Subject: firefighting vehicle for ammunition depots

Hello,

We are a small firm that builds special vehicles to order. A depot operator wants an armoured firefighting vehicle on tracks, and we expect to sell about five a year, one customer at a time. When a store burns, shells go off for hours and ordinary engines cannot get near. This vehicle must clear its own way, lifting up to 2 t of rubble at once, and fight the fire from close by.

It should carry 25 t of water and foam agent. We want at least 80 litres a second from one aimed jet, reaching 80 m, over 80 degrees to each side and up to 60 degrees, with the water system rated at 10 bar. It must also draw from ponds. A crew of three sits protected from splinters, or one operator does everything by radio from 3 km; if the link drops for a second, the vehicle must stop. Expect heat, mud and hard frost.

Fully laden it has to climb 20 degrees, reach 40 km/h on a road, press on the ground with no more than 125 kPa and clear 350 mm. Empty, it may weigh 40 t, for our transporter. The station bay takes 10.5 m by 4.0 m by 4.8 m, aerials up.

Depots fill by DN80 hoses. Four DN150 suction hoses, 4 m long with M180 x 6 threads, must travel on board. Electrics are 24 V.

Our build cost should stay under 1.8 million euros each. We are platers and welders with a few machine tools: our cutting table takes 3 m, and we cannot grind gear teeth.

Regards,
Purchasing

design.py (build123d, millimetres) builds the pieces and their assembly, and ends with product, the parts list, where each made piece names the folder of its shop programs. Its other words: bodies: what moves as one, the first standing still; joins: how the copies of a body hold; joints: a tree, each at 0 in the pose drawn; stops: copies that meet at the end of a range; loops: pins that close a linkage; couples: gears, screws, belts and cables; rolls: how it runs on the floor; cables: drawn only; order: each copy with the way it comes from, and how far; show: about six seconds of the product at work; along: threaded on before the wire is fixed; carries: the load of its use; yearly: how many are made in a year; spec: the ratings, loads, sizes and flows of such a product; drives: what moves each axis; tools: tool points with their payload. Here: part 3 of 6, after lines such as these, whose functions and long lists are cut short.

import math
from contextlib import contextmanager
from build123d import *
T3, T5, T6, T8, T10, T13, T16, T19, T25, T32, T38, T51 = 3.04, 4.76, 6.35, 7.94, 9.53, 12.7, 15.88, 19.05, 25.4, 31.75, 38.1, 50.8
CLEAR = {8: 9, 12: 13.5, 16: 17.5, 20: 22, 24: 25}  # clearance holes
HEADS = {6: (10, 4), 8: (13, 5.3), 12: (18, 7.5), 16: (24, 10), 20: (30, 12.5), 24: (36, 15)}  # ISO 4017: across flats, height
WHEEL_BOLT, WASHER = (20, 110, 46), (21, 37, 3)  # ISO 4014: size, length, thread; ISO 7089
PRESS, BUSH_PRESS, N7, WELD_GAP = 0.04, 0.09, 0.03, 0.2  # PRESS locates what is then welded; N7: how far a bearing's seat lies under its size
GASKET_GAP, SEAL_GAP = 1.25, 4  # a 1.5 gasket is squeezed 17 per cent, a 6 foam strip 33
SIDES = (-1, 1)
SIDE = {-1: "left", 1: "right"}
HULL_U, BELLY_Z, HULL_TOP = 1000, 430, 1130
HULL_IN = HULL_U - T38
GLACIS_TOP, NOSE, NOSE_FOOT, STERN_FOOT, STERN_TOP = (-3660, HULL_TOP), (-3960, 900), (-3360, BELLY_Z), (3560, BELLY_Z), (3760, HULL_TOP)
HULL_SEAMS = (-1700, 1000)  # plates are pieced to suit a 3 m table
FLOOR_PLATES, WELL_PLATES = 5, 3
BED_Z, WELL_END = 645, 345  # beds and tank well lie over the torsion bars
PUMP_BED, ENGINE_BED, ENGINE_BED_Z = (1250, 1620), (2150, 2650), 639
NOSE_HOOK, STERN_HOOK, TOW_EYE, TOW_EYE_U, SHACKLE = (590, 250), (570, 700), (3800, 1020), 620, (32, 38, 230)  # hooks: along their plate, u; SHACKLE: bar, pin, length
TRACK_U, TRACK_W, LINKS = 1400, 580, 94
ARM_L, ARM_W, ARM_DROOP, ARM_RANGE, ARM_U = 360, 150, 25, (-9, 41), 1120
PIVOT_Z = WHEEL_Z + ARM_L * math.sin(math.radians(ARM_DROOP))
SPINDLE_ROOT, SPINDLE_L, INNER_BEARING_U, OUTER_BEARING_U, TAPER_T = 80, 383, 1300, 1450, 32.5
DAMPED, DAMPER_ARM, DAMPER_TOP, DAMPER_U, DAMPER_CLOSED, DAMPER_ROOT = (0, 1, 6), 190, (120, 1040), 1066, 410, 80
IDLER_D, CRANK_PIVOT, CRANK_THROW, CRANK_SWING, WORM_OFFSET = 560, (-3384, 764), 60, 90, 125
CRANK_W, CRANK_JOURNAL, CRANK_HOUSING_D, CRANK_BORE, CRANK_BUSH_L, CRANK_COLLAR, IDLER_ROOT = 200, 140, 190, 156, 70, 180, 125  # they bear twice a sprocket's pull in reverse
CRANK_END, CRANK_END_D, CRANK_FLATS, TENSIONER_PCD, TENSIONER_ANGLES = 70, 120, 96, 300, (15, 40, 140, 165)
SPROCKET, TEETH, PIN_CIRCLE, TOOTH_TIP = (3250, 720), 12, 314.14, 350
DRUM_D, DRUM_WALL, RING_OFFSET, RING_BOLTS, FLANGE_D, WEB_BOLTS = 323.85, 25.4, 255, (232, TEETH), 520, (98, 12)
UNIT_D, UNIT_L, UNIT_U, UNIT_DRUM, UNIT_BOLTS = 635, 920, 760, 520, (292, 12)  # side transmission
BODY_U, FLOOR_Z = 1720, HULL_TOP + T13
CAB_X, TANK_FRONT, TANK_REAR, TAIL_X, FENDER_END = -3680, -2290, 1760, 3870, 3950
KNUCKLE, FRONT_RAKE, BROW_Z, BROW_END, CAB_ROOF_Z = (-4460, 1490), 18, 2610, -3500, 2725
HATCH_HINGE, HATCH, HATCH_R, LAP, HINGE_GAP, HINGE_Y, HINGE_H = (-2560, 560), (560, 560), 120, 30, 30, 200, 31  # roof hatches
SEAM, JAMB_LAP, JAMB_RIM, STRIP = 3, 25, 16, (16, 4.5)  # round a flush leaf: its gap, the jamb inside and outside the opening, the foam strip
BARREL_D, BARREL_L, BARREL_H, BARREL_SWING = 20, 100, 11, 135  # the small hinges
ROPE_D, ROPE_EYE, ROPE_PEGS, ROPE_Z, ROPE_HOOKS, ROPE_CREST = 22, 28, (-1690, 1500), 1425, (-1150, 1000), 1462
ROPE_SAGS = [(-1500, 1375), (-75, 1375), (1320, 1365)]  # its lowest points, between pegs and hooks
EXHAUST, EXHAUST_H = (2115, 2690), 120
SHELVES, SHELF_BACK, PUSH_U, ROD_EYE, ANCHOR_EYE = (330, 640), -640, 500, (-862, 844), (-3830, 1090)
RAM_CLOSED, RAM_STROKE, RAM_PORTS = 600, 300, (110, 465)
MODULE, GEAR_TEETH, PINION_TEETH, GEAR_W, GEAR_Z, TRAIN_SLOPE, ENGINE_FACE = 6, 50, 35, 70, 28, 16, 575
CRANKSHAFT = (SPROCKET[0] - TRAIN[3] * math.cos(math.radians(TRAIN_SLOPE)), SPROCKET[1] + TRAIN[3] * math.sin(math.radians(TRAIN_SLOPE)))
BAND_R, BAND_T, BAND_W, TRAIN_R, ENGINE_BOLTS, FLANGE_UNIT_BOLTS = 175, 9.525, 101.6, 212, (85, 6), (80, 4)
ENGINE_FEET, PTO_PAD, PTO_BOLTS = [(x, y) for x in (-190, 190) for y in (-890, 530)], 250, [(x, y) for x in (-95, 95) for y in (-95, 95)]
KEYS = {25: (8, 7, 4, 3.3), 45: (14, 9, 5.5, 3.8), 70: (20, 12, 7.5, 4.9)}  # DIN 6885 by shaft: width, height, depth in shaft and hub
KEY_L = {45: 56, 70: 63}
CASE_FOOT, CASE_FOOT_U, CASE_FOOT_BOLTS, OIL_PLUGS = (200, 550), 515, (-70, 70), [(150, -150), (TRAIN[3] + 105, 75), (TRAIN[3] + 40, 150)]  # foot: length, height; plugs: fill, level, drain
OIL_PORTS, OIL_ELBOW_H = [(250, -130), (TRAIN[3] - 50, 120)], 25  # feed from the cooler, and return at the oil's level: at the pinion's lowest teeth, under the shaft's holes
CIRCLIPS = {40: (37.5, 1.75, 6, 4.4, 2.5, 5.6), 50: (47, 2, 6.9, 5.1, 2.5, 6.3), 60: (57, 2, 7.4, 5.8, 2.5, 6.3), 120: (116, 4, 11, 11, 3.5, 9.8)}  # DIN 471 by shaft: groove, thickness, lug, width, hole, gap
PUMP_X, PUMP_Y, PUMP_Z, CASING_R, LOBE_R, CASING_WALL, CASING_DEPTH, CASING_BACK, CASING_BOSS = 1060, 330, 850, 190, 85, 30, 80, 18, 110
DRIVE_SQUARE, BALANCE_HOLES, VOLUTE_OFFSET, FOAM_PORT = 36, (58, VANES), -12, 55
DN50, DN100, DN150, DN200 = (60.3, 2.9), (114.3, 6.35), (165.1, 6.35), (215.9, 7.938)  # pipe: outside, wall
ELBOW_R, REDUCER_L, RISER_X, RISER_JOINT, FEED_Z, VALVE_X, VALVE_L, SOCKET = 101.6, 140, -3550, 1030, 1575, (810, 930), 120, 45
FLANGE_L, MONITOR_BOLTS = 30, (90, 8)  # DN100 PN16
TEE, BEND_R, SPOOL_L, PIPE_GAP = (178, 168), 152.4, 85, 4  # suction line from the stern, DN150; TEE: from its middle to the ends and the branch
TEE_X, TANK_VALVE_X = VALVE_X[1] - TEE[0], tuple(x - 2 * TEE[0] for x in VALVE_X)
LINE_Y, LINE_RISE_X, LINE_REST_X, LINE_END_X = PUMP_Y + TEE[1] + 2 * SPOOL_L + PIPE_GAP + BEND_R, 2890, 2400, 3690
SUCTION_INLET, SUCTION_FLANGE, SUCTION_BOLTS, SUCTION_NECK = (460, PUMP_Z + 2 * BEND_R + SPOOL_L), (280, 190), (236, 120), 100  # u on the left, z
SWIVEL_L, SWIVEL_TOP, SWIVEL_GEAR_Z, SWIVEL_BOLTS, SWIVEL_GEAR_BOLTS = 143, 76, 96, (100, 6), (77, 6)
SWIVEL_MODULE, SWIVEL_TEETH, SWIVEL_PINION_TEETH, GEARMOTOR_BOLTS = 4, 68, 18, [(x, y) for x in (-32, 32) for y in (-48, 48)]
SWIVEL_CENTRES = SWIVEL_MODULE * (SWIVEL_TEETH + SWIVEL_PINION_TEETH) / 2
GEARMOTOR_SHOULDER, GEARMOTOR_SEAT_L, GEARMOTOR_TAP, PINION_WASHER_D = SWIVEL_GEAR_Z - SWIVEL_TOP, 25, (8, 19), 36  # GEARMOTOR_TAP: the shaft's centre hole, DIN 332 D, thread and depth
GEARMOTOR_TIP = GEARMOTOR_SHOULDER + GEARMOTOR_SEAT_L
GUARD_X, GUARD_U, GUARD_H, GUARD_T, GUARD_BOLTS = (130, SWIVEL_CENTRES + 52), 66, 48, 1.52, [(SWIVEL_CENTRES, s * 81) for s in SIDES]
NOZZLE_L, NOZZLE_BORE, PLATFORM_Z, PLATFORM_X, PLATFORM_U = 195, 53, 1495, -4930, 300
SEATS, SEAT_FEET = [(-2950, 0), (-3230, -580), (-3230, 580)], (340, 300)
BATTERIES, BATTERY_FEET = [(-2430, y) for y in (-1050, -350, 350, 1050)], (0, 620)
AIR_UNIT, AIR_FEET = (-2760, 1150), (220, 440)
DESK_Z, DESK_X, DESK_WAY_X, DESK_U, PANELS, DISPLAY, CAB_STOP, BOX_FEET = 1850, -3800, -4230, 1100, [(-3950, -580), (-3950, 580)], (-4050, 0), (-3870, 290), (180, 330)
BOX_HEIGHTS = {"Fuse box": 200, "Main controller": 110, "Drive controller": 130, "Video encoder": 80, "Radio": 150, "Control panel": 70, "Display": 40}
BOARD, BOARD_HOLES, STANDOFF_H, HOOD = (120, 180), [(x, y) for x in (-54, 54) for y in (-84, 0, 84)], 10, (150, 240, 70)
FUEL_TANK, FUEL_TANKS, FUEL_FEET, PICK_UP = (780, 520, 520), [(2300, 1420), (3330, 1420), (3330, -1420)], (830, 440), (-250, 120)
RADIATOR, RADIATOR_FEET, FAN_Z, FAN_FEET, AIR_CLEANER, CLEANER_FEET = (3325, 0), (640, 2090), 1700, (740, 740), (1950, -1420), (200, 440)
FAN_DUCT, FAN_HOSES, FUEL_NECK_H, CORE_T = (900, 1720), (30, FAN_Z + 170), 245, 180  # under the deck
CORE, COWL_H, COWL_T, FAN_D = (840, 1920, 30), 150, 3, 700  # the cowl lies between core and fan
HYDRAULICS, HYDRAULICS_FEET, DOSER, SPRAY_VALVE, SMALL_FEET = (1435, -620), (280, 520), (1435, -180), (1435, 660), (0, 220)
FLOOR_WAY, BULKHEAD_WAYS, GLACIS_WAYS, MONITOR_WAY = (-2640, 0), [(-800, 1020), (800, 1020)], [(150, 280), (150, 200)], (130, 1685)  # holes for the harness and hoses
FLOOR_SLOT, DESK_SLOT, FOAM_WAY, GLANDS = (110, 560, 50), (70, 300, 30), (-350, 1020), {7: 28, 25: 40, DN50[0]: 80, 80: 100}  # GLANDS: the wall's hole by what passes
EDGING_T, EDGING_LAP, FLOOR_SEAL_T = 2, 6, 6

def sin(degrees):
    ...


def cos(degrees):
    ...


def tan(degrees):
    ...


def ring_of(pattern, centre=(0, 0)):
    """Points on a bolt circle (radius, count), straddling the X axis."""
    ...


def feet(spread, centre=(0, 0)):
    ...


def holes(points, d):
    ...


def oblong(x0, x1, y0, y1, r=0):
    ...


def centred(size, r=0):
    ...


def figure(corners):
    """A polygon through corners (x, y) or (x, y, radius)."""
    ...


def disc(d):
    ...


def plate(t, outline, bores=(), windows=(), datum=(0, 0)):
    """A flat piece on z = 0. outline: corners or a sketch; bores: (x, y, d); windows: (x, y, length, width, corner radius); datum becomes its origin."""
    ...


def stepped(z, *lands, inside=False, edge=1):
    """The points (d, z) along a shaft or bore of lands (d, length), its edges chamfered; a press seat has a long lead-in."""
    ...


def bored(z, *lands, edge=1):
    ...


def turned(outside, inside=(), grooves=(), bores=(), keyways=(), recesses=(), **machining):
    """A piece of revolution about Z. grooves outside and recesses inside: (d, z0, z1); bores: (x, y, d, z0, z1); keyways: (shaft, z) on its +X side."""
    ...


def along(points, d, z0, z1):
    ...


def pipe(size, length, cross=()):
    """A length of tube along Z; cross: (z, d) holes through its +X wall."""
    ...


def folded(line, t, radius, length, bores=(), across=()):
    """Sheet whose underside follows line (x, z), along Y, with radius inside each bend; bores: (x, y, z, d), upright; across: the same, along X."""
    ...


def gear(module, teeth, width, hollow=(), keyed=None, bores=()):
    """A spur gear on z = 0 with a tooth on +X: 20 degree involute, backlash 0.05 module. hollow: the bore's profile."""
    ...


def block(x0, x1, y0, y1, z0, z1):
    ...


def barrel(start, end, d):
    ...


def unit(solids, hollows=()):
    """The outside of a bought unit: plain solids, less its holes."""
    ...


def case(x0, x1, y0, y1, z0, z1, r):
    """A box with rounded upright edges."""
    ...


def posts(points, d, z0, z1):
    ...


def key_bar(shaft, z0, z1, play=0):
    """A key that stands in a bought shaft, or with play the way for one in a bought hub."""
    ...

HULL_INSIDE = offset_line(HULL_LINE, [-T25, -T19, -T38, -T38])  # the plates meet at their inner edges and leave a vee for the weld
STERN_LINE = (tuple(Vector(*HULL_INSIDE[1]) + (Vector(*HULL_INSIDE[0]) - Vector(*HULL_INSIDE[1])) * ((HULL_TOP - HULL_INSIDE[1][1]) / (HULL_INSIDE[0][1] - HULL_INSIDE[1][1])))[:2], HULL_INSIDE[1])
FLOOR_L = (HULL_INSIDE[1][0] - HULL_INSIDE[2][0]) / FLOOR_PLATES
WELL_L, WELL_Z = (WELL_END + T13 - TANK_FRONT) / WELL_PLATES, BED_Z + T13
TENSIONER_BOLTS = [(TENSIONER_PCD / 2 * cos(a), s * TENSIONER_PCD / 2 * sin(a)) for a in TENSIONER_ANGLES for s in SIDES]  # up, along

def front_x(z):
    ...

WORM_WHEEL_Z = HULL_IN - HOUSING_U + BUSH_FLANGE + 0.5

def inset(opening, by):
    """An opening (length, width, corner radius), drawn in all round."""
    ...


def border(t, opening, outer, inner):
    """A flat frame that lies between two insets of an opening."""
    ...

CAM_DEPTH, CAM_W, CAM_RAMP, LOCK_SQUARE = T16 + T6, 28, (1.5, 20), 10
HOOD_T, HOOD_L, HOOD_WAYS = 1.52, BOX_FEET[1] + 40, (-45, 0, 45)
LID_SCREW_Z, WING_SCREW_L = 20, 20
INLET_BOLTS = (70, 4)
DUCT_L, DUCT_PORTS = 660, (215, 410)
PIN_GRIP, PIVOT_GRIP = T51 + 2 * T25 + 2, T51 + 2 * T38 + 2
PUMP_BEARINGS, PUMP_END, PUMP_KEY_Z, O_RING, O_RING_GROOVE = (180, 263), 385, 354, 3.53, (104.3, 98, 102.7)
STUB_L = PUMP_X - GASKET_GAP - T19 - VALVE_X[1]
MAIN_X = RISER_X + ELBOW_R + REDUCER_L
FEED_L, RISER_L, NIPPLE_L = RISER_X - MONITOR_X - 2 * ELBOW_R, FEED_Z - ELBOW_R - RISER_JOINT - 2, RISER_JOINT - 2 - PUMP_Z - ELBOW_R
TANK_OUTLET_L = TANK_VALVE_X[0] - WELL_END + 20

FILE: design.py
LINE_L, LINE_CROSS_L, LINE_TAIL_L = (LINE_RISE_X - TEE_X - PIPE_GAP) / 2 - BEND_R, LINE_Y + SUCTION_INLET[0] - 2 * BEND_R, LINE_END_X - PIPE_GAP / 2 - LINE_RISE_X - BEND_R


def make_suction_stub():
    with BuildPart() as stub:
        add(pipe(DN200, STUB_L))
        add(barrel((0, 0, FOAM_PORT), (0, -DN200[0], FOAM_PORT), DN50[0] + WELD_GAP), mode=Mode.SUBTRACT)
    return stub.part


def make_delivery_stub():
    return pipe(DN150, STUB_L)


def make_tank_outlet():
    return pipe(DN200, TANK_OUTLET_L)


def make_suction_spool():
    return pipe(DN150, SPOOL_L)


def make_suction_pipe():
    return pipe(DN150, LINE_L)


def make_suction_cross_pipe():
    return pipe(DN150, LINE_CROSS_L)


def make_suction_tail_pipe():
    return pipe(DN150, LINE_TAIL_L)


def make_suction_pipe_rest():
    return plate(T13, figure(oblong(-65, 65, ENGINE_BED_Z + T25 - PUMP_Z, -60)) - disc(DN150[0]))


def make_main_pipe():
    return pipe(DN150, VALVE_X[0] - MAIN_X)


def make_riser_nipple():
    return pipe(DN100, NIPPLE_L)


def make_riser_pipe():
    return pipe(DN100, RISER_L)


def make_feed_pipe():
    return pipe(DN100, FEED_L)


# ======================================================================== monitor

WATERWAY = DN100[0] - 2 * DN100[1]
MONITOR_FLANGE = dict(outside=stepped(0, (220, 20), (DN100[0], FLANGE_L - 20)), inside=bored(0, (101.6, FLANGE_L)), bore=101.6)  # DN100 PN16
SWIVEL_HOUSING = dict(outside=stepped(0, (DN100[0], 12), (172, SWIVEL_TOP - 22), (222, 10)), inside=bored(0, (101.6, 16), (121, 23), (140, 5), (150, SWIVEL_TOP - 44), edge=0.5),
                      recesses=[(140, 22, 34.2)], bore=101.6)
SWIVEL_SPIGOT = dict(outside=stepped(18, (120, SWIVEL_TOP - 18), (130, SWIVEL_GEAR_Z + T25 - SWIVEL_TOP), (176, 12), (DN100[0], SWIVEL_L - SWIVEL_GEAR_Z - T25 - 12)), inside=bored(18, (101.6, SWIVEL_L - 18)),
                     grooves=[(116, 40, 44)], bore=101.6)
NOZZLE = dict(outside=[(DN100[0] - 2, 0), (DN100[0], 1), (DN100[0], 60), (134, 80), (134, NOZZLE_L - 30), (110, NOZZLE_L)], inside=[(WATERWAY, 0), (WATERWAY, 10), (NOZZLE_BORE, 120), (NOZZLE_BORE, NOZZLE_L)], bore=50.8)

SWIVEL_BLANKS = {teeth: stepped(0, (SWIVEL_MODULE * (teeth + 2), T25), edge=0) for teeth in (SWIVEL_TEETH, SWIVEL_PINION_TEETH)}
SWIVEL_GEAR_BORE, SWIVEL_PINION_BORE = bored(0, (130.05, T25)), bored(0, (25.03, T25), edge=0.5)  # the pinion is ground 25 F7, to slide onto the gearmotor's k6 shaft
GUARD_LINE = [(-GUARD_U - 26, 0), (-GUARD_U, 0), (-GUARD_U, GUARD_H), (GUARD_U, GUARD_H), (GUARD_U, 0), (GUARD_U + 26, 0)]


def make_riser_flange():
    return turned(**MONITOR_FLANGE, bores=along(ring_of(MONITOR_BOLTS), 18, 0, 20))


def make_monitor_flange():
    return turned(**MONITOR_FLANGE, bores=along(ring_of(MONITOR_BOLTS), 16, 0, 20))


def make_flange_gasket():
    return plate(1.5, disc(218), [(0, 0, 104), *holes(ring_of(MONITOR_BOLTS), 17)])


def make_swivel_housing():
    return turned(**SWIVEL_HOUSING, bores=along(ring_of(SWIVEL_BOLTS), CLEAR[8], SWIVEL_TOP - 10, SWIVEL_TOP))


def make_swivel_spigot():
    return turned(**SWIVEL_SPIGOT, bores=along(ring_of(SWIVEL_GEAR_BOLTS), 8, SWIVEL_GEAR_Z + T25, SWIVEL_GEAR_Z + T25 + 12))


def make_swivel_cap():
    outline = disc(228) + figure([(40, GUARD_LINE[0][0]), (GUARD_X[1], GUARD_LINE[0][0], 8), (GUARD_X[1], GUARD_LINE[-1][0], 8), (40, GUARD_LINE[-1][0])])
    return plate(T13, outline, [(0, 0, 142), (SWIVEL_CENTRES, 0, 40), *holes(ring_of(SWIVEL_BOLTS) + GUARD_BOLTS, 8), *[(SWIVEL_CENTRES + x, y, CLEAR[8]) for x, y in GEARMOTOR_BOLTS]])


def make_pinion_guard():
    return folded(GUARD_LINE, GUARD_T, 2, GUARD_X[1] - GUARD_X[0], [(y, sum(GUARD_X) / 2 - x, 0, CLEAR[8]) for x, y in GUARD_BOLTS])


def make_swivel_gear():
    return gear(SWIVEL_MODULE, SWIVEL_TEETH, T25, SWIVEL_GEAR_BORE, bores=holes(ring_of(SWIVEL_GEAR_BOLTS), CLEAR[8]))


def make_swivel_pinion():
    return gear(SWIVEL_MODULE, SWIVEL_PINION_TEETH, T25, SWIVEL_PINION_BORE, 25)


def make_pinion_washer():
    """It clamps the pinion against the shoulder of the gearmotor's shaft, which ends just inside the bore."""
    return plate(T6, disc(PINION_WASHER_D), [(0, 0, CLEAR[GEARMOTOR_TAP[0]])])


def make_monitor_spool():
    return pipe(DN100, SWIVEL_L)


def make_nozzle():
    return turned(**NOZZLE)


PLATFORM_BACK = front_x(PLATFORM_Z) - T16 / cos(FRONT_RAKE)
SADDLE_H = FEED_Z - PLATFORM_Z - T13


def make_monitor_platform():
    return plate(T13, [(0, -PLATFORM_U), (0, PLATFORM_U), (PLATFORM_X - PLATFORM_BACK, PLATFORM_U, 120), (PLATFORM_X - PLATFORM_BACK, -PLATFORM_U, 120)])


def make_platform_gusset():
    return plate(T13, [(T13 * tan(FRONT_RAKE), T13), (210 * tan(FRONT_RAKE), 210), (-340, 30), (-340, T13)])


def make_pipe_saddle():
    return plate(T25, figure([(-75, -SADDLE_H), (75, -SADDLE_H), (60, -20), (-60, -20)]) - disc(DN100[0]))


# ======================================================================== standard parts and bought units

def make_bolt(d, length):
    flats, height = HEADS[d]
    with BuildPart() as bolt:
        with BuildSketch():
            RegularPolygon(flats / 2, 6, major_radius=False)
        extrude(amount=height)
        Cylinder(d / 2, length, align=(Align.CENTER, Align.CENTER, Align.MAX))
    return bolt.part


def ring(inner, outer, width, edge=1):
    return turned(stepped(0, (outer, width), edge=edge), bored(0, (inner, width), edge=edge))


def make_ball_bearing(d, outer, width, part):
    """part 0: the outer ring; 1: the inner ring with its balls."""
    middle, ball = (d + outer) / 4, min(0.15 * (outer - d), 0.32 * width)
    with BuildPart() as race:
        add(ring(2 * middle + 1.2 * ball, outer, width, 0.8) if part == 0 else ring(d, 2 * middle - 1.2 * ball, width, 0.8))
        with BuildSketch(Plane.XZ), Locations((middle, width / 2)):
            RegularPolygon(ball + 0.06 * (part == 0), 4)  # the row of balls is one ring
        revolve(axis=Axis.Z, mode=Mode.ADD if part else Mode.SUBTRACT)
    return race.part


def make_roller_bearing(d, outer, width, part):
    """part 0: the outer ring; 1: the inner ring with its rollers."""
    middle, roller = (d + outer) / 4, 0.27 * (outer - d)
    with BuildPart() as race:
        add(ring(2 * middle + 0.7 * roller, outer, width, 0.8) if part == 0 else ring(d, 2 * middle - 0.7 * roller, width, 0.8))
        with BuildSketch(Plane.XZ), Locations((middle, width / 2)):
            Rectangle(roller + 0.08 * (part == 0), roller + 0.08 * (part == 0))  # the row of rollers is one ring
        revolve(axis=Axis.Z, mode=Mode.ADD if part else Mode.SUBTRACT)
    return race.part


def make_crossed_roller_bearing(d, outer, width, part):
    """part 0: the outer ring; 1: the inner ring with its rollers."""
    middle = (d + outer) / 4
    with BuildPart() as race:
        add(ring(2 * middle + 2, outer, width, 0.8) if part == 0 else ring(d, 2 * middle - 2, width, 0.8))
        with BuildSketch(Plane.XZ), Locations((middle, width / 2)):
            RegularPolygon(0.3 * width + 0.06 * (part == 0), 4)
        revolve(axis=Axis.Z, mode=Mode.ADD if part else Mode.SUBTRACT)
    return race.part


def make_o_ring():
    with BuildPart() as cord:
        Torus((O_RING_GROOVE[0] + O_RING) / 2, O_RING / 2)
    return cord.part


def make_seal(d, outer, width):
    return ring(d, outer, width, 0.5)


def make_wheel_bearing_cup():
    return turned(stepped(0, (160, 26), edge=2), [(134, 0), (149, 26)])


def make_wheel_bearing_cone():
    return turned([(106, 2.5), (106, 4), (136.2, 4), (148.3, 25), (122, 29), (122, TAPER_T)], bored(2.5, (90, 30), edge=2))


def make_hub_nut():
    return unit([ring(85, 110, 16)], [Rot(0, 0, a) * block(51.5, 60, -4, 4, 0, 16) for a in (0, 90, 180, 270)])


def make_circlip(shaft):
    groove, t, ear, width, hole, gap = CIRCLIPS[shaft]
    inner, across = groove / 2, gap / 2 + hole
    with BuildPart() as clip:
        with BuildSketch() as flat:
            with Locations((0, 0.2 * width)):
                Circle(inner + 0.8 * width)
            with Locations((-across, -0.6 * inner), (across, -0.6 * inner)):
                Rectangle(2 * hole, inner + ear, align=(Align.CENTER, Align.MAX))
            Circle(inner + ear, mode=Mode.INTERSECT)
            Circle(inner, mode=Mode.SUBTRACT)
            Rectangle(gap, inner + 2 * ear, align=(Align.CENTER, Align.MAX), mode=Mode.SUBTRACT)
            fillet(flat.vertices(), 0.15 * width)
            down = math.sqrt((inner + ear - hole) ** 2 - across**2)
            with Locations((-across, -down), (across, -down)):
                Circle(hole / 2, mode=Mode.SUBTRACT)
        extrude(amount=t)
    return clip.part


def make_parallel_key(shaft):
    with BuildPart() as key:
        with BuildSketch():
            SlotOverall(KEY_L[shaft], KEYS[shaft][0])
        extrude(amount=KEYS[shaft][1])
    return key.part


def make_damper_body():
    return unit([barrel((0, 0, -24), (0, 0, 24), 80), block(0, 50, -25, 25, -20, 20), barrel((45, 0, 0), (345, 0, 0), 88)], [barrel((0, 0, -25), (0, 0, 25), 40), barrel((60, 0, 0), (320, 0, 0), 70), barrel((300, 0, 0), (346, 0, 0), 32.1)])


def make_damper_rod():
    return unit([barrel((0, 0, -24), (0, 0, 24), 80), barrel((-30, 0, 0), (70 - DAMPER_CLOSED, 0, 0), 32), barrel((100 - DAMPER_CLOSED, 0, 0), (70 - DAMPER_CLOSED, 0, 0), 69.9)], [barrel((0, 0, -25), (0, 0, 25), 40)])


def make_tensioner_case():
    """Its flange lies on z = 0 against the hull; the worm has a square at each end, and its wheel turns between stops."""
    z = WORM_WHEEL_Z
    worm = [barrel((-70, -WORM_OFFSET, z + 40), (70, -WORM_OFFSET, z + 40), 56), block(-92, 92, -WORM_OFFSET - 11, -WORM_OFFSET + 11, z + 29, z + 51)]
    hollows = [barrel((0, 0, 0), (0, 0, z - 0.1), CRANK_HOUSING_D + 4), barrel((0, 0, 0), (0, 0, 200), 160.1), barrel((0, 0, z + 15), (0, 0, z + 55), 200), *tensioner_sectors(z + 25, 20, 230, CRANK_SWING / 2 + 10)]
    return unit([barrel((0, 0, 0), (0, 0, 20), TENSIONER_PCD + 50), barrel((0, 0, 0), (0, 0, z + CRANK_END - 1), 250), *worm], hollows + posts(TENSIONER_BOLTS, CLEAR[20], 0, 20))


def tensioner_sectors(z, height, d, half):
    return [Pos(0, 0, z) * Rot(0, 0, a - half) * Solid.make_cylinder(d / 2, height, angle=2 * half) for a in (0, 180)]


def make_tensioner_wheel():
    z = WORM_WHEEL_Z
    socket = barrel((0, 0, 0), (0, 0, 200), CRANK_END_D) & block(-CRANK_FLATS / 2, CRANK_FLATS / 2, -CRANK_END_D, CRANK_END_D, 0, 200)
    return unit([barrel((0, 0, z), (0, 0, z + CRANK_END - 0.2), 160), barrel((0, 0, z + 15.1), (0, 0, z + 54.9), 199.8), *tensioner_sectors(z + 26, 18, 228, 10)], [socket])


SEAT_U = HULL_U + T25


def make_side_transmission():
    """Its origin lies on the hull's centre plane."""
    shell = turned([(440, UNIT_U), (UNIT_DRUM, UNIT_U + 40), (UNIT_DRUM, SEAT_U), (UNIT_D, SEAT_U), (UNIT_D, SEAT_U + 30), (500, SEAT_U + 30), (470, 1090), (260, 1095), (220, 1200), (220, 1340)],
                   [(110.1, UNIT_U), (110.1, UNIT_U + 80), (150.1, UNIT_U + 80), (150.1, UNIT_U + 100), (60, UNIT_U + 100), (60, 1150), (190.1, 1150), (190.1, 1180), (160.1, 1180), (160.1, 1340)])
    return unit([shell], posts(ring_of(UNIT_BOLTS), CLEAR[20], SEAT_U, SEAT_U + 30))


def make_transmission_input():
    return unit([turned([(110, UNIT_U), (110, UNIT_U + 80.1), (150, UNIT_U + 80.1), (150, UNIT_U + 99.9)])], [barrel((0, 0, UNIT_U), (0, 0, UNIT_U + 80), 70), key_bar(70, UNIT_U, UNIT_U + 80, 1)])


def make_transmission_output():
    web = TRACK_U - T25 / 2
    return turned([(190, 1150.1), (190, 1179.9), (160, 1179.9), (160, 1345), (256, 1345), (256, web), (120, web), (120, UNIT_U + UNIT_L - 20), (90, UNIT_U + UNIT_L)], bores=along(ring_of(WEB_BOLTS), 24, 1345, web))


ENGINE_DROP = CRANKSHAFT[1] - ENGINE_BED_Z - T25
PTO_AT = (-PTO_PAD, PUMP_Y, PUMP_Z - CRANKSHAFT[1])


def make_diesel_engine():
    """The origin lies on the crankshaft, on the hull's centre plane."""
    solids = [block(-220, 220, -850, 420, -200, 150), block(-150, 150, -800, 400, -275, -200), barrel((0, 400, 0), (0, ENGINE_FACE - 85, 0), 500), barrel((0, 400, 0), (0, ENGINE_FACE, 0), 230),
              barrel((0, -905, 60), (0, -850, 60), 300), barrel((0, -800, 480), (0, 330, 480), 130), barrel((0, 330, 440), (0, 470, 440), 330), block(-60, 60, -600, 400, 150, 440), barrel((300, -820, -90), (300, -380, -90), 200),
              block(-PTO_PAD, -200, PUMP_Y - 120, PUMP_Y + 120, PTO_AT[2] - 120, PTO_AT[2] + 120)]
    outlet = FLOOR_Z + EXHAUST_H / 2 - CRANKSHAFT[1]
    solids += [barrel((-310, -812, outlet), (310, -812, outlet), 100)] + [barrel((EXHAUST[0] + x - CRANKSHAFT[0], -812, outlet), (EXHAUST[0] + x - CRANKSHAFT[0], -930, outlet), 90) for x in DUCT_PORTS]
    for s in SIDES:
        bank = [block(-95, 95, -800, 320, 100, 500), barrel((0, -790, 520), (0, 310, 520), 200), barrel((s * 125, -860, 400), (s * 125, 280, 400), 90)] + [barrel((0, y, 400), (s * 125, y, 400), 70) for y in range(-700, 300, 184)]
        solids += [Rot(0, s * 30, 0) * part for part in bank]
    solids += [block(-225, 225, y - 35 - 25 * (y > 0), y + 35 + 25 * (y < 0), -ENGINE_DROP, 30 - ENGINE_DROP) for y in (-890, 530)] + [block(-120, 120, y0, y0 + 60, -ENGINE_DROP, -150) for y0 in (-880, 440)]
    hollows = [barrel((0, 450, 0), (0, ENGINE_FACE, 0), 90.1), barrel((0, 420, 0), (0, 450, 0), 420.1)] + posts(ENGINE_FEET, CLEAR[20], -ENGINE_DROP, 30 - ENGINE_DROP)
    hollows += [barrel((x * cos(TRAIN_SLOPE) - y * sin(TRAIN_SLOPE), ENGINE_FACE - 24, -x * sin(TRAIN_SLOPE) - y * cos(TRAIN_SLOPE)), (x * cos(TRAIN_SLOPE) - y * sin(TRAIN_SLOPE), ENGINE_FACE, -x * sin(TRAIN_SLOPE) - y * cos(TRAIN_SLOPE)), 12) for x, y in ring_of(ENGINE_BOLTS)]
    return unit(solids, hollows + [barrel((-PTO_PAD, PUMP_Y + y, PTO_AT[2] + z), (24 - PTO_PAD, PUMP_Y + y, PTO_AT[2] + z), 12) for y, z in PTO_BOLTS])


def make_engine_flywheel():
    return unit([turned([(420, 420.1 - ENGINE_FACE), (420, 449.9 - ENGINE_FACE), (90, 449.9 - ENGINE_FACE), (90, GEAR_Z), (70, GEAR_Z), (70, GEAR_Z + GEAR_W)]), key_bar(70, GEAR_Z + 5, GEAR_Z + GEAR_W - 5)])


def make_flange_bearing_housing():
    return turned([(196, 0), (196, 12), (130, 12), (124, 46)], [(90.1, 0), (90.1, 12), (106.1, 12), (106.1, 34), (90.1, 34), (90.1, 46)], bores=along(ring_of(FLANGE_UNIT_BOLTS), CLEAR[12], 0, 12))


def make_flange_bearing_insert():
    return turned([(90, 2), (90, 12.05), (106, 12.05), (106, 33.95), (90, 33.95), (90, 50)], bored(2, (69.95, 48)))


def coupling_shaft(shaft, length, stub):
    """A socket at z = 0 and, at the far end, a keyed stub or a second socket."""
    hubs = [barrel((0, 0, z), (0, 0, z + 110), 2 * shaft) for z in (0, length - 110)] + [barrel((0, 0, z), (0, 0, z + 36), 2.7 * shaft) for z in (74, length - 110)] + [barrel((0, 0, 0), (0, 0, length), 1.3 * shaft)]
    ends = [(0, 75 if stub else 62)] + [(length - 62, length)] * (not stub)
    return unit(hubs + [barrel((0, 0, length), (0, 0, length + stub), shaft), key_bar(shaft, length + 10, length + stub - 8)] if stub else hubs, [s for z0, z1 in ends for s in (barrel((0, 0, z0), (0, 0, z1), shaft), key_bar(shaft, z0, z1, 1))])


CROSS_START = ENGINE_FACE - 60
PTO_L, PUMP_COUPLING_X = 250, PUMP_X + PUMP_END - 62
PTO_FACE = CRANKSHAFT[0] - PTO_PAD - PTO_L


def make_cross_shaft():
    return coupling_shaft(70, CROSS_START + UNIT_U - 2, 78)


def make_pump_drive_shaft():
    return coupling_shaft(45, PTO_FACE - 8 - PUMP_COUPLING_X, 0)


def make_power_take_off():
    return unit([case(-118, 118, -118, 118, 0, 12, 15), barrel((0, 0, 0), (0, 0, 170), 210), barrel((0, 0, 0), (0, 0, PTO_L), 130), block(-40, 40, 90, 140, 50, 130)],
                [barrel((0, 0, 150), (0, 0, PTO_L), 60.1), barrel((0, 0, 110), (0, 0, 150), 170.1)] + posts(PTO_BOLTS, CLEAR[12], 0, 12))


def make_take_off_shaft():
    return unit([turned([(170, 110.1), (170, 149.9), (60, 149.9), (60, PTO_L + 8), (45, PTO_L + 8), (45, PTO_L + 68)]), key_bar(45, PTO_L + 16, PTO_L + 60)])


def make_valve_body(size):
    """The bore lies along Z, the stem along X."""
    d, wall = size
    tube = turned(stepped(-VALVE_L / 2 - SOCKET, (d + 44, SOCKET), (d + 24, VALVE_L), (d + 44, SOCKET), edge=3), [(d, -VALVE_L / 2 - SOCKET), (d, -VALVE_L / 2), (d - 2 * wall, -VALVE_L / 2), (d - 2 * wall, VALVE_L / 2), (d, VALVE_L / 2), (d, VALVE_L / 2 + SOCKET)])
    return unit([tube, barrel((d / 2, 0, 0), (d / 2 + 50, 0, 0), 60), block(d / 2 + 45, d / 2 + 150, -65, 65, -80, 80)], [barrel((-d / 2 - 4, 0, 0), (d / 2 + 60, 0, 0), 20.1)])


def make_valve_disc(size):
    """Drawn open."""
    d, wall = size
    with BuildPart() as flap:
        Sphere(d / 2 - wall - 0.1)
        Box(d, 12, d, mode=Mode.INTERSECT)
        add(barrel((-d / 2 - 3.9, 0, 0), (d / 2 + 59.9, 0, 0), 20))
    return flap.part


def make_pipe_elbow(size=DN100, radius=ELBOW_R):
    """From the origin along +Z, turning toward +X."""
    with BuildPart() as elbow:
        with BuildSketch():
            Circle(size[0] / 2)
            Circle(size[0] / 2 - size[1], mode=Mode.SUBTRACT)
        revolve(axis=Axis((radius, 0, 0), (0, 1, 0)), revolution_arc=90)
    return elbow.part


def make_suction_tee():
    legs = lambda wall: [barrel((-TEE[0], 0, 0), (TEE[0], 0, 0), DN200[0] - 2 * wall * DN200[1]), barrel((0, 0, 0), (0, TEE[1], 0), DN150[0] - 2 * wall * DN150[1])]
    return unit(legs(0), legs(1))


SUCTION_THREAD, FUEL_THREAD = (180, 6, 30), (80, 3, 15)  # diameter, pitch, length


def make_suction_inlet():
    spigot, (d, _, length) = LINE_END_X + PIPE_GAP / 2 - TAIL_X, SUCTION_THREAD
    solids = [plate(14, centred(SUCTION_FLANGE, 40), holes(feet(SUCTION_BOLTS), CLEAR[12])), turned(stepped(spigot, (DN150[0], SUCTION_NECK - spigot - length - 10), (d, length + 10)))]
    return unit(solids, posts([(0, 0)], DN150[0] - 2 * DN150[1], spigot, SUCTION_NECK))


def screw_cap(size, wall, lug):
    """It seats on z = 0, and is turned by the bar across its crown."""
    d, _, length = size
    cup = turned(stepped(-length, (d + 2 * wall, length + wall), edge=3))
    return unit([cup, case(-d / 2, d / 2, -wall, wall, 0, wall + lug, wall / 2)], posts([(0, 0)], d, -length, 0))


def make_suction_cap():
    return screw_cap(SUCTION_THREAD, 10, 25)


def make_pipe_reducer():
    return turned([(DN100[0], 0), (DN150[0], REDUCER_L)], [(WATERWAY, 0), (DN150[0] - 2 * DN150[1], REDUCER_L)])


def make_pipe_coupling(size=DN100):
    d = size[0]
    return unit([turned(stepped(-48, (d + 26, 96), edge=3), bored(-48, (d, 96))), barrel((d / 2 + 17, 0, -42), (d / 2 + 17, 0, 42), 26)])


def make_monitor_gearmotor():
    """Its face lies on z = 0, the case below."""
    return unit([case(-52, 52, -64, 64, -78, 0, 12), barrel((20, 60, -40), (20, 230, -40), 76), barrel((0, 0, -96), (0, 0, -78), 56)],
                [barrel((0, 0, -30), (0, 0, 0), 30.1), barrel((0, 0, -50), (0, 0, -30), 70.1)] + posts(GEARMOTOR_BOLTS, 8, -16, 0))


def make_gearmotor_shaft():
    seat, (d, depth) = GEARMOTOR_SHOULDER, GEARMOTOR_TAP
    return unit([turned([(70, -49.9), (70, -30.1), (30, -30.1), (30, seat), (25, seat), (25, GEARMOTOR_TIP)]), key_bar(25, seat + 2, seat + T25 - 2)],
                posts([(0, 0)], d, GEARMOTOR_TIP - depth, GEARMOTOR_TIP))


def ram_eye():
    return barrel((0, 0, -25), (0, 0, 25), 80)


def make_ram_barrel():
    front = RAM_CLOSED - 75
    return unit([ram_eye(), block(0, 82, -32, 32, -22, 22), barrel((80, 0, 0), (front, 0, 0), 115)] + [barrel((x, 0, 0), (x, 0, 68), 29) for x in RAM_PORTS],
                [barrel((0, 0, -26), (0, 0, 26), 40), barrel((100, 0, 0), (160 + RAM_STROKE, 0, 0), 100), barrel((400, 0, 0), (front + 1, 0, 0), 56.1)])


def make_ram_rod():
    return unit([ram_eye(), block(-72, 0, -28, 28, -22, 22), barrel((-70, 0, 0), (100 - RAM_CLOSED, 0, 0), 56), barrel((160 - RAM_CLOSED, 0, 0), (100 - RAM_CLOSED, 0, 0), 99.9)], [barrel((0, 0, -26), (0, 0, 26), 40)])


HATCH_SWING = 130  # a hatch lies 40 degrees past its centre


def make_hinge_block():
    """It stands on the wall; the pin lies along Y and the back stop leans away from the door."""
    stop = Pos(0, 0, HINGE_H) * Rot(0, 90 - HATCH_SWING, 0) * block(-29, -15.02, -45, 45, -14, 36)
    return unit([block(-42, 14, -45, 45, 0, 14), stop, barrel((0, -45, HINGE_H), (0, 45, HINGE_H), 16)] + [s for y in (-45, 25.2) for s in (block(-20, 14, y, y + 19.8, 0, HINGE_H), barrel((0, y, HINGE_H), (0, y + 19.8, HINGE_H), 28))])


def make_hinge_strap():
    return unit([barrel((0, -25, HINGE_H), (0, 25, HINGE_H), 30), block(0, 130, -25, 25, SEAL_GAP + T16, HINGE_H + 15)], [barrel((0, -26, HINGE_H), (0, 26, HINGE_H), 16.1)])


def make_barrel_hinge_base():
    """Two knuckles with the pin, on feet that are welded beside the seam."""
    spans = [sorted((s * 20.1, s * BARREL_L / 2)) for s in SIDES]
    knuckles = [barrel((0, y0, BARREL_H), (0, y1, BARREL_H), BARREL_D) for y0, y1 in spans]
    return unit([*(block(-14, -SEAM / 2, *span, 0, BARREL_H) for span in spans), *knuckles, barrel((0, -21, BARREL_H), (0, 21, BARREL_H), 12)])


def make_barrel_hinge_wing():
    """Its heel is the back stop: it lies flat on the wall when the leaf is open."""
    heel = block(-14, 0, -20, 20, 0, BARREL_H).rotate(Axis((0, 0, BARREL_H), (0, 1, 0)), BARREL_SWING)
    solids = [barrel((0, -20, BARREL_H), (0, 20, BARREL_H), BARREL_D), block(SEAM / 2, 14, -20, 20, 0, BARREL_H), heel]
    return unit(solids, [barrel((0, -21, BARREL_H), (0, 21, BARREL_H), 12.1)])


CATCH_H = T25 + T16


def make_catch_post():
    return turned([(28, 0), (28, CATCH_H), (12, CATCH_H), (12, CATCH_H + 9.1), (20, CATCH_H + 9.1), (18, CATCH_H + 12)])


def make_catch_button():
    return unit([case(-52, 40, -13, 13, CATCH_H, CATCH_H + 9, 12), case(16, 38, -4, 4, CATCH_H, CATCH_H + 24, 3)], posts([(0, 0)], 12.1, 0, 2 * CATCH_H))


def lock_barrel(leaf):
    return turned([(17, 0.1 - CAM_DEPTH), (17, -leaf), (20, -leaf), (20, 0), (36, 0), (34, 3)], [(13.1, 0.1 - CAM_DEPTH), (13.1, 3)])


def lock_spindle(*grip):
    square = case(-LOCK_SQUARE / 2, LOCK_SQUARE / 2, -LOCK_SQUARE / 2, LOCK_SQUARE / 2, 0.3 - CAM_DEPTH - T5, -CAM_DEPTH, 1.5)
    return unit([square, *posts([(0, 0)], 13, -CAM_DEPTH, 4), *grip], posts([(0, 0)], 6, -CAM_DEPTH - T5, -12))


def make_locker_lock():
    return lock_barrel(T13)


def make_locker_handle():
    return lock_spindle(*posts([(0, 0)], 30, 3.05, 20), case(-22, 22, -65, 65, 18, 40, 10))


def make_flap_lock():
    return lock_barrel(T10)


def make_flap_knob():
    return lock_spindle(*posts([(0, 0)], 30, 3.05, 7), case(-5, 5, -30, 30, 4, 20, 4))


def make_wheel_washer():
    return plate(WASHER[2], disc(WASHER[1]), [(0, 0, WASHER[0])])


def make_cam_washer():
    return plate(1.6, disc(18), [(0, 0, 6.4)])


def make_wing_screw():
    wings = figure([(-6, 2), (6, 2), (20, 10, 4), (17, 20, 4), (4, 9), (-4, 9), (-17, 20, 4), (-20, 10, 4)])
    with BuildPart() as screw:
        add(turned([(8, -WING_SCREW_L), (8, 0), (16, 0), (12.5, 10)]))
        with BuildSketch(Plane.XZ):
            add(wings)
        extrude(amount=2, both=True)
    return screw.part


SHACKLE_U = T38 / 2 + 1 + SHACKLE[0] / 2


def make_shackle_bow():
    """It hangs from its pin, which lies along Y."""
    d, pin, length = SHACKLE
    with BuildPart() as bow:
        with BuildLine(Plane.YZ) as path:
            FilletPolyline((-SHACKLE_U, -30), (-SHACKLE_U, -70), (-2 * SHACKLE_U, -130), (-2 * SHACKLE_U, -length), (2 * SHACKLE_U, -length), (2 * SHACKLE_U, -130), (SHACKLE_U, -70), (SHACKLE_U, -30), radius=60)
        with BuildSketch(Plane.XY.offset(-30)), Locations((0, -SHACKLE_U)):
            Circle(d / 2 - 1)
        sweep(path=path.wire())
        add([barrel((0, s * SHACKLE_U - d / 2, 0), (0, s * SHACKLE_U + d / 2, 0), 2 * pin + 4) for s in SIDES])
        add(barrel((0, -2 * SHACKLE_U, 0), (0, 2 * SHACKLE_U, 0), pin), mode=Mode.SUBTRACT)
    return bow.part


def make_shackle_pin():
    end = SHACKLE_U + SHACKLE[0] / 2
    return unit([barrel((0, -end, 0), (0, end, 0), SHACKLE[1]), barrel((0, -end - 10, 0), (0, -end, 0), SHACKLE[1] + 14), barrel((-7, -end - 22, 0), (7, -end - 22, 0), 40)], [barrel((-8, -end - 26, 0), (8, -end - 26, 0), 14)])


def studded(*profile):
    """A fitting that screws into an M20 hole; profile: (d, z) above the wall."""
    return turned([(20, -T16), (20, 0), *profile])


def make_camera():
    return studded((160, 0), (160, 45), (130, 50), (120, 80), (90, 105), (40, 118))


def make_headlamp():
    return studded((70, 0), (70, 50), (130, 90), (150, 200), (150, 225), (120, 235))


def make_tail_lamp():
    return studded((130, 0), (130, 55), (100, 70))


def make_beacon():
    return studded((210, 0), (210, 25), (190, 30), (180, 70), (120, 88))


def make_whip_aerial():
    return studded((56, 0), (56, 60), (26, 110), (20, 620))


def make_long_whip_aerial():
    return studded((56, 0), (56, 90), (22, 150), (14, 1550))


def make_video_aerial():
    return studded((52, 0), (52, 30), (38, 45), (34, 510))


def make_spray_nozzle():
    return studded((64, 0), (64, 14), (40, 20), (40, 42))


def make_tank_vent():
    hood = turned([(DN100[0], 0), (DN100[0], 80), (160, 80), (160, 120), (100, 145)], bores=[(0, 0, 100, 0, 110)])
    return unit([hood], [block(-70, 70, -25, 25, 30, 76), block(-25, 25, -70, 70, 30, 76)])


def make_level_sensor():
    return studded((90, 0), (90, 70), (60, 85))


def make_stop_button():
    return studded((60, 0), (60, 3), (30, 3), (30, 20), (40, 20), (40, 34), (26, 39))


def make_fuel_neck():
    d, _, length = FUEL_THREAD
    return turned([(79.5, -T3), (79.5, 0), (110, 0), (110, 5), (76, 8), (76, FUEL_NECK_H - length - 8), (d, FUEL_NECK_H - length - 6), (d, FUEL_NECK_H)], [(70, -T3), (70, FUEL_NECK_H)])


def make_fuel_cap():
    return screw_cap(FUEL_THREAD, 6, 16)


def make_fill_coupling():
    return turned([(170, 0), (170, 9), (94, 9), (94, 50), (110, 55), (110, 100), (90, 110)], bores=along(ring_of(INLET_BOLTS), CLEAR[12], 0, 9) + [(0, 0, 76, 0, 95)])


def make_tow_rope():
    """Drawn in x and z: its eyes hang on the pegs, and it sags between them and the hooks."""
    eyes, crests, lows = ([Vector(*p) for p in points] for points in ([(x, ROPE_Z - 16) for x in ROPE_PEGS], [(x, ROPE_CREST) for x in ROPE_HOOKS], ROPE_SAGS))
    rises = [Edge.make_tangent_arc(low, (e, 0, 0), eye) for e, low, eye in zip(SIDES, lows[::2], eyes)]
    tails = [rise.trim(0, 1 - 110 / rise.length) for rise in rises]
    with BuildPart() as rope:
        with BuildLine() as path:
            add(tails)
            for k, crest in enumerate(crests):
                for e, low in zip(SIDES, lows[k:]):
                    turn = crest + (low - crest) / 4
                    TangentArc(crest, turn, tangent=(e, 0))
                    TangentArc(low, turn, tangent=(-e, 0))
        with BuildSketch(Plane(origin=path.wire() @ 0, x_dir=(0, 0, 1), z_dir=path.wire() % 0)):
            Circle(ROPE_D / 2)
        sweep(path=path.wire())
        with Locations(*eyes):
            Torus(50, ROPE_EYE / 2)
        add([barrel(tail @ 1 - (tail % 1) * 15, tail @ 1 + (tail % 1) * 60, ROPE_EYE - 2) for tail in tails])
    return rope.part


def footed(spread, t, d, solids):
    """A unit on a foot plate with holes for bolts of size d."""
    x, y = (max(v / 2 + 20, 45) for v in spread)
    return unit([case(-x, x, -y, y, 0, t, 10), *solids], posts(feet(spread), CLEAR[d], 0, t))


def make_crew_seat():
    return footed(SEAT_FEET, 12, 12, [case(-110, 110, -130, 130, 0, 300, 30), case(-240, 200, -160, 160, 300, 330, 40), case(-240, 220, -230, 230, 330, 420, 60), Pos(190, 0, 390) * Rot(0, 6, 0) * case(-45, 10, -220, 220, 0, 440, 20)])


def make_battery():
    return footed(BATTERY_FEET, 12, 12, [case(-120, 120, -290, 290, 0, 225, 12), *posts([(-60, -220), (-60, 220)], 22, 220, 250)])


def make_cab_air_unit():
    return footed(AIR_FEET, 12, 12, [case(-130, 130, -195, 195, 0, 380, 20), barrel((0, -190, 470), (0, 190, 470), 200)])


def control_box(name, more=()):
    height = BOX_HEIGHTS[name]
    return footed(BOX_FEET, 6, 8, [case(-100, 100, -145, 145, 0, height, 12), *[barrel((-90, y, height / 2), (-125, y, height / 2), 34) for y in (-90, 0, 90)], *more])


def make_fuse_box():
    return control_box("Fuse box", [barrel((0, 0, 190), (0, 0, 230), 60)])


def make_main_controller():
    return control_box("Main controller", [block(-90, 90, y - 3, y + 3, 100, 130) for y in range(-120, 121, 30)])


def make_drive_controller():
    return control_box("Drive controller")


def make_video_encoder():
    return control_box("Video encoder")


def make_radio():
    return control_box("Radio")


def make_control_panel():
    return control_box("Control panel", [s for y in (-80, 80) for s in (barrel((20, y, 60), (20, y, 170), 18), barrel((20, y, 160), (20, y, 240), 40))])


def make_display():
    return control_box("Display", [Rot(0, -12, 0) * case(-20, 20, -140, 140, 20, 300, 10)])

def make_radiator():
    """Through its cowl the fan draws on the whole face of the core."""
    top = FAN_Z - FLOOR_Z
    core = top - COWL_H
    legs = [s for x, y in feet(RADIATOR_FEET) for s in (block(x - 40, x + 40, min(y, y * 0.9) - 25, max(y, y * 0.9) + 25, 0, 12), block(x - 40, x + 40, y * 0.92 - 25, y * 0.92 + 25, 0, core - 20))]
    face = centred(CORE[:2], CORE[2])
    cowl = [Pos(0, 0, core) * border(COWL_H, CORE, 0, COWL_T), Pos(0, 0, top - COWL_T) * plate(COWL_T, face, [(0, 0, FAN_D)]), *posts(feet(FAN_FEET), 30, core, top)]
    return unit([Pos(0, 0, core - CORE_T) * plate(CORE_T, face), *cowl, *legs], posts(feet(RADIATOR_FEET), CLEAR[12], 0, 12) + posts(feet(FAN_FEET), 12, top - 24, top))


def make_fan_shroud():
    return unit([plate(12, centred((800, 800), 20), [(0, 0, FAN_D)] + holes(feet(FAN_FEET), CLEAR[12])), ring(FAN_D, FAN_D + 12, 150), block(-353, 353, -20, 20, 130, 150), block(-20, 20, -353, 353, 130, 150), barrel((0, 0, 100), (0, 0, 190), 150)],
                [barrel((0, 0, 100), (0, 0, 140), 40.1), barrel((0, 0, 140), (0, 0, 160), 80.1)])


def make_fan_rotor():
    return unit([turned([(220, 30), (220, 90), (40, 90), (40, 140.1), (80, 140.1), (80, 159.9)])] + [Rot(0, 0, 45 * k) * Pos(0, 0, 60) * Rot(-25, 0, 0) * block(90, 338, -55, 55, -3, 3) for k in range(8)])


def make_air_cleaner():
    return footed(CLEANER_FEET, 12, 12, [case(-120, 120, -180, 180, 0, 200, 30), barrel((0, 0, 190), (0, 0, 640), 270)])


def make_hydraulic_unit():
    return footed(HYDRAULICS_FEET, 12, 12, [case(-160, 160, -235, 235, 0, 280, 20), barrel((0, -220, 350), (0, 20, 350), 160), block(-80, 80, 60, 210, 270, 400)])


def make_foam_doser():
    return footed(SMALL_FEET, 12, 12, [case(-80, 80, -85, 85, 0, 130, 15), barrel((0, 0, 120), (0, 0, 300), 120)])


def make_spray_valve():
    return footed(SMALL_FEET, 12, 12, [case(-45, 45, -70, 70, 0, 90, 10), barrel((-90, 0, 55), (90, 0, 55), 50), barrel((0, 0, 80), (0, 0, 190), 70)])


def grommet(hole, bore, wall):
    return turned([(hole, -wall - 2), (hole, 0), (hole + 8, 0), (hole + 8, 3)], [(bore, -wall - 2), (bore, 3)])


def make_controller_grommet():
    return grommet(25, 19, HOOD_T)


def make_cab_grommet():
    return grommet(30, 12, T16)


def make_hose_grommet():
    return grommet(25, 18, T38)


def make_baffle_grommet():
    return grommet(40, 25, T5)


def make_duct_grommet():
    return grommet(40, 22, T3)


def make_floor_plug():
    return turned([(50, -T13 - 2), (50, 0), (60, 0), (60, 3)])


def edging(slot, wall):
    """A rubber strip that lines a slot and laps its upper edge."""
    length, width, r = slot
    inner = [(0, 0, *inset(slot, EDGING_T))]
    return unit([Pos(0, 0, -wall) * plate(wall, centred((length, width), r), windows=inner), border(EDGING_T, slot, -EDGING_LAP, EDGING_T)])


def make_floor_edging():
    return edging(FLOOR_SLOT, T13)


def make_floor_seal():
    """It shuts the cab off from the hull: it lies on the edging, and each cable that drops through it is bedded in sealant in a hole of its own."""
    runs = [(a[1], b[1], lead["d"]) for lead in CABLES for a, b in zip(lead["through"], lead["through"][1:])]
    ways = [(a[0] - FLOOR_WAY[0], a[1] - FLOOR_WAY[1], d) for a, b, d in runs if a[2] > FLOOR_Z > b[2] and abs(a[0] - FLOOR_WAY[0]) < FLOOR_SLOT[0] / 2]
    length, width, r = inset(FLOOR_SLOT, -EDGING_LAP)
    return plate(FLOOR_SEAL_T, centred((length, width), r), ways)


def make_desk_edging():
    return edging(DESK_SLOT, T10)


def wall_gland(d):
    hole = GLANDS[d]
    return turned([(hole - 0.4, -T13), (hole - 0.4, 0), (hole + 16, 0), (hole + 16, 8), (hole + 8, 8), (hole + 8, 30)], [(d, -T13), (d, 30)])


def make_cable_gland():
    return wall_gland(7)


def make_hose_gland():
    return wall_gland(25)


def make_foam_gland():
    return wall_gland(DN50[0])


def make_fill_gland():
    return wall_gland(80)


def make_fuel_pick_up():
    return turned([(16, 20 - FUEL_TANK[2]), (16, -T3), (29.6, -T3), (29.6, 0), (42, 0), (42, 14), (16, 14), (16, 40)], [(12, 20 - FUEL_TANK[2]), (12, 40)])


def make_spray_nipple():
    return turned([(20, -22), (20, 0), (30, 0), (30, 12), (19, 12), (19, 40)], [(14, -22), (14, 40)])


def make_foam_nipple():
    return unit([Pos(0, 0, -10) * pipe(DN50, 50)])


def make_oil_nipple():
    return turned([(20, -12), (20, 0), (30, 0), (30, 12), (19, 12), (19, 35)], [(14, -12), (14, 35)])


def make_oil_elbow():
    """Its hose leaves toward -X."""
    bend, mouth = (0, 0, OIL_ELBOW_H), (-38, 0, OIL_ELBOW_H)
    return unit([turned([(20, -12), (20, 0), (30, 0), (30, OIL_ELBOW_H + 15)]), barrel(bend, mouth, 19)], [barrel((0, 0, -12), (0, 0, OIL_ELBOW_H + 9), 15), barrel(bend, mouth, 14)])


def make_drain_plug():
    with BuildPart() as plug:
        add(turned([(20, -16), (20, 0), (26, 0), (26, 4)]))
        with BuildSketch(Plane.XY.offset(4)):
            RegularPolygon(5, 6, major_radius=False)
        extrude(amount=-8, mode=Mode.SUBTRACT)
    return plug.part


def make_oil_plug():
    return turned([(12, -12), (12, 0), (17, 0), (17, 3), (13, 3), (13, 9)])


def make_grease_nipple():
    with BuildPart() as nipple:
        with BuildSketch():
            RegularPolygon(4.5, 6, major_radius=False)
        extrude(amount=3)
        add(turned([(8, -8), (8, 1), (5, 4), (5, 6), (6.5, 7), (6.5, 8), (4, 10)]))
        Cylinder(1, 30, mode=Mode.SUBTRACT)
    return nipple.part


def make_standoff():
    with BuildPart() as post:
        with BuildSketch():
            RegularPolygon(2.75, 6, major_radius=False)
        extrude(amount=STANDOFF_H)
        add(barrel((0, 0, -6), (0, 0, 0), 3))
        add(barrel((0, 0, STANDOFF_H - 6), (0, 0, STANDOFF_H), 3), mode=Mode.SUBTRACT)
    return post.part


def make_board_screw():
    return turned([(3, -6), (3, 0), (5.6, 0), (5.6, 1.1), (3.2, 2.4)])


# ======================================================================== where each copy sits, what holds it and how it goes in

PLACES, BODIES, JOINS, JOINTS, STOPS, LOOPS, COUPLES, DRIVES, ORDER, ASIDE = {}, {"hull": []}, [], [], [], [], [], [], [], []
X, Y, Z = Vector(1, 0, 0), Vector(0, 1, 0), Vector(0, 0, 1)
OVER = Rot(180, 0, 0)


def xyz(v, digits=4):
    return [round(c, digits) + 0 for c in v]


def at(origin, z=Z, x=X):
    return Location(Plane(origin=origin, x_dir=x, z_dir=z))


def up(z):
    return Pos(0, 0, z)


def spot(place, x=0, y=0, z=0):
    return (place * Pos(x, y, z)).position


def way(place, x=0, y=0, z=0):
    return spot(place, x, y, z) - place.position


def handed(place, s, t):
    """A flat piece that is drawn for the right side is turned over for the left."""
    return place if s > 0 else place * up(t) * OVER


def level(x, z, s=1, t=0):
    return handed(Pos(x, 0, z), s, t)


def facet(a, b):
    """X runs from a to b, both (x, z); Z points out of the body."""
    run = Vector(b[0] - a[0], 0, b[1] - a[1])
    return at((a[0], 0, a[1]), run.cross(Y), run)


def side(s, u, t, x=0, z=0, heading=0):
    """For a plate drawn in x and z, its inner face at u."""
    return at((x, s * u + t * (s > 0), z), -Y, (cos(heading), 0, sin(heading)))


def cross(s, x, t, z=0, y=0):
    """For a plate drawn in y and z, its front face at x."""
    return at((x + t * (s < 0), y, z), X * s, Y * s)


def outward(s, x, u, z, heading=0):
    return at((x, s * u, z), Y * s, (cos(heading), 0, sin(heading)))


def listed(copies):
    return [copies] if isinstance(copies, str) else list(copies)


def put(piece, place, body="hull", **joins):
    PLACES.setdefault(piece, []).append(place)
    copy = f"{piece}-{len(PLACES[piece])}"
    BODIES.setdefault(body, []).append(copy)
    JOINS.extend([copy, other, how] for how, others in joins.items() for other in listed(others))
    return copy


def step(copies, *moves):
    """moves lead from the place outward."""
    how = {"path": [xyz(m) for m in moves]} if len(moves) > 1 else {"from": xyz(moves[0].normalized(), 7), "travel": round(moves[0].length, 1)} if moves else {}
    (ASIDE[-1] if ASIDE else ORDER).append({"put": listed(copies), **how})


def fit(piece, place, *moves, body="hull", **joins):
    """One copy and its step; a move that is a number runs along the copy's own Z."""
    copy = put(piece, place, body, **joins)
    step(copy, *[m if isinstance(m, Vector) else way(place, z=m) for m in moves])
    return copy


def bolt(d, length, place, points=((0, 0),), *then, body="hull"):
    step([put(f"Bolt M{d}x{length}", place * Pos(x, y, 0), body) for x, y in points], way(place, z=length + 1), *then)


def bolt_singly(d, length, place, points, body="hull"):
    """Where there is little room over their heads, they come in from all round."""
    for x, y in points:
        bolt(d, length, place, [(x, y)], way(place, x, y).normalized() * 150, body=body)


@contextmanager
def aside(name, *moves):
    ASIDE.append([])
    yield
    ORDER.append({"group": name, "steps": ASIDE.pop()})
    step("@" + name, *moves)


def hinge(name, on, place, axis=None, **words):
    JOINTS.append({"name": name, "type": "hinge", "on": on, "moves": name, "at": xyz(place.position), "axis": xyz(axis or way(place, z=1), 7), **words})
    return name


def drive(joint, by, rated, peak, speed, **words):
    DRIVES.append({"joint": joint, "by": list(by), "rated": rated, "peak": peak, "speed": speed, **words})


def bearing(name, place, move, outer, inner, **joins):
    """Both rings of a ball bearing; outer, inner: their bodies."""
    step([put(f"Bearing {name} outer ring", place, outer, **joins), put(f"Bearing {name} inner ring", place, inner)], way(place, z=move))


def spanning(plates, x0, x1):
    """Of plates (copy, from x, to x), those that reach between x0 and x1."""
    return [copy for copy, a, b in plates if a < x1 - 1 and b > x0 + 1]


# ---- hull weldment

HULL_SIDES, FLOORS = {s: [] for s in SIDES}, []
for k in range(FLOOR_PLATES):
    rear = HULL_INSIDE[1][0] - k * FLOOR_L
    FLOORS.append((fit("Hull floor", facet(*HULL_INSIDE[1:3]) * Pos(k * FLOOR_L, 0, 0), *[Z * 100][:k], weld=[f[0] for f in FLOORS[-1:]]), rear - FLOOR_L, rear))
for s in SIDES:
    seams = (NOSE[0], *HULL_SEAMS, STERN_TOP[0])
    for part, x0, x1 in zip(("front", "middle", "rear"), seams, seams[1:]):
        copy = fit(f"{SIDE[s].title()} {part} hull side", side(s, HULL_IN, T38, x0, BELLY_Z), Y * s * 100, weld=spanning(FLOORS, x0, x1) + [p[0] for p in HULL_SIDES[s][-1:]])
        HULL_SIDES[s].append((copy, x0, x1))


def hull_walls(x0, x1=None, sides=SIDES):
    return [copy for s in sides for copy in spanning(HULL_SIDES[s], x0 - 2, (x1 or x0) + 2)]


LOWER_NOSE, STERN = facet(*HULL_INSIDE[2:4]), facet(*STERN_LINE)
lower_nose = fit("Lower nose", LOWER_NOSE, 100, weld=hull_walls(NOSE_FOOT[0]) + [FLOORS[-1][0]])
glacis = fit("Glacis", facet(*HULL_INSIDE[3:5]), 100, weld=hull_walls(NOSE_FOOT[0]) + [lower_nose])
well = []
for x in (TANK_FRONT + k * WELL_L for k in range(WELL_PLATES)):
    well.append(fit("Well floor", level(x, WELL_Z - T19), 600, weld=hull_walls(x, x + WELL_L) + well[-1:]))
bulkheads = [fit(piece, cross(1, x, T13, WELL_Z), Z * 600, weld=hull_walls(x) + [floor]) for piece, x, floor in zip(("Front bulkhead", "Rear bulkhead"), (TANK_FRONT, WELL_END), (well[0], well[-1]))]
step([put("Hose gland", at((WELL_END + T13, y, z), X, Y), weld=bulkheads[1]) for y, z in BULKHEAD_WAYS], X * 60)
fit("Foam gland", at((WELL_END + T13, *FOAM_WAY), X, Y), 60, weld=bulkheads[1])
main = fit("Main pipe", at((MAIN_X, 0, PUMP_Z), X, Y), X * 4300, weld=bulkheads)
stern = fit("Stern plate", STERN, 100, weld=hull_walls(STERN_FOOT[0]) + [FLOORS[0][0]])
for piece, x, z in (("Pump bed", PUMP_BED[0], BED_Z), ("Engine bed", ENGINE_BED[0], ENGINE_BED_Z)):
    bed = fit(piece, level(x, z), 600, weld=hull_walls(x))
fit("Suction pipe rest", cross(1, LINE_REST_X, T13, PUMP_Z, LINE_Y), Z * 600, weld=bed)
fit("Gear case rest", side(1, CASE_FOOT_U - T51 / 2, T51, SPROCKET[0], CASE_FOOT[1]), Z * 700, weld=FLOORS[0][0])

BUMP = ARM_RANGE[1] - ARM_DROOP
STOP_Z = PIVOT_Z + (ARM_L + 0.5) * sin(BUMP) + 0.5 * cos(BUMP) + ARM_W / 2 - 0.48
DAMPER_PLAY = 24.8  # from a damper eye's middle to its pin's shoulder
BLADE_LUGS = (PUSH_U - PIN_GRIP / 2, PUSH_U + PIN_GRIP / 2 - T25)
HOUSINGS, ANCHORS, BUMP_STOPS = {}, {}, {}
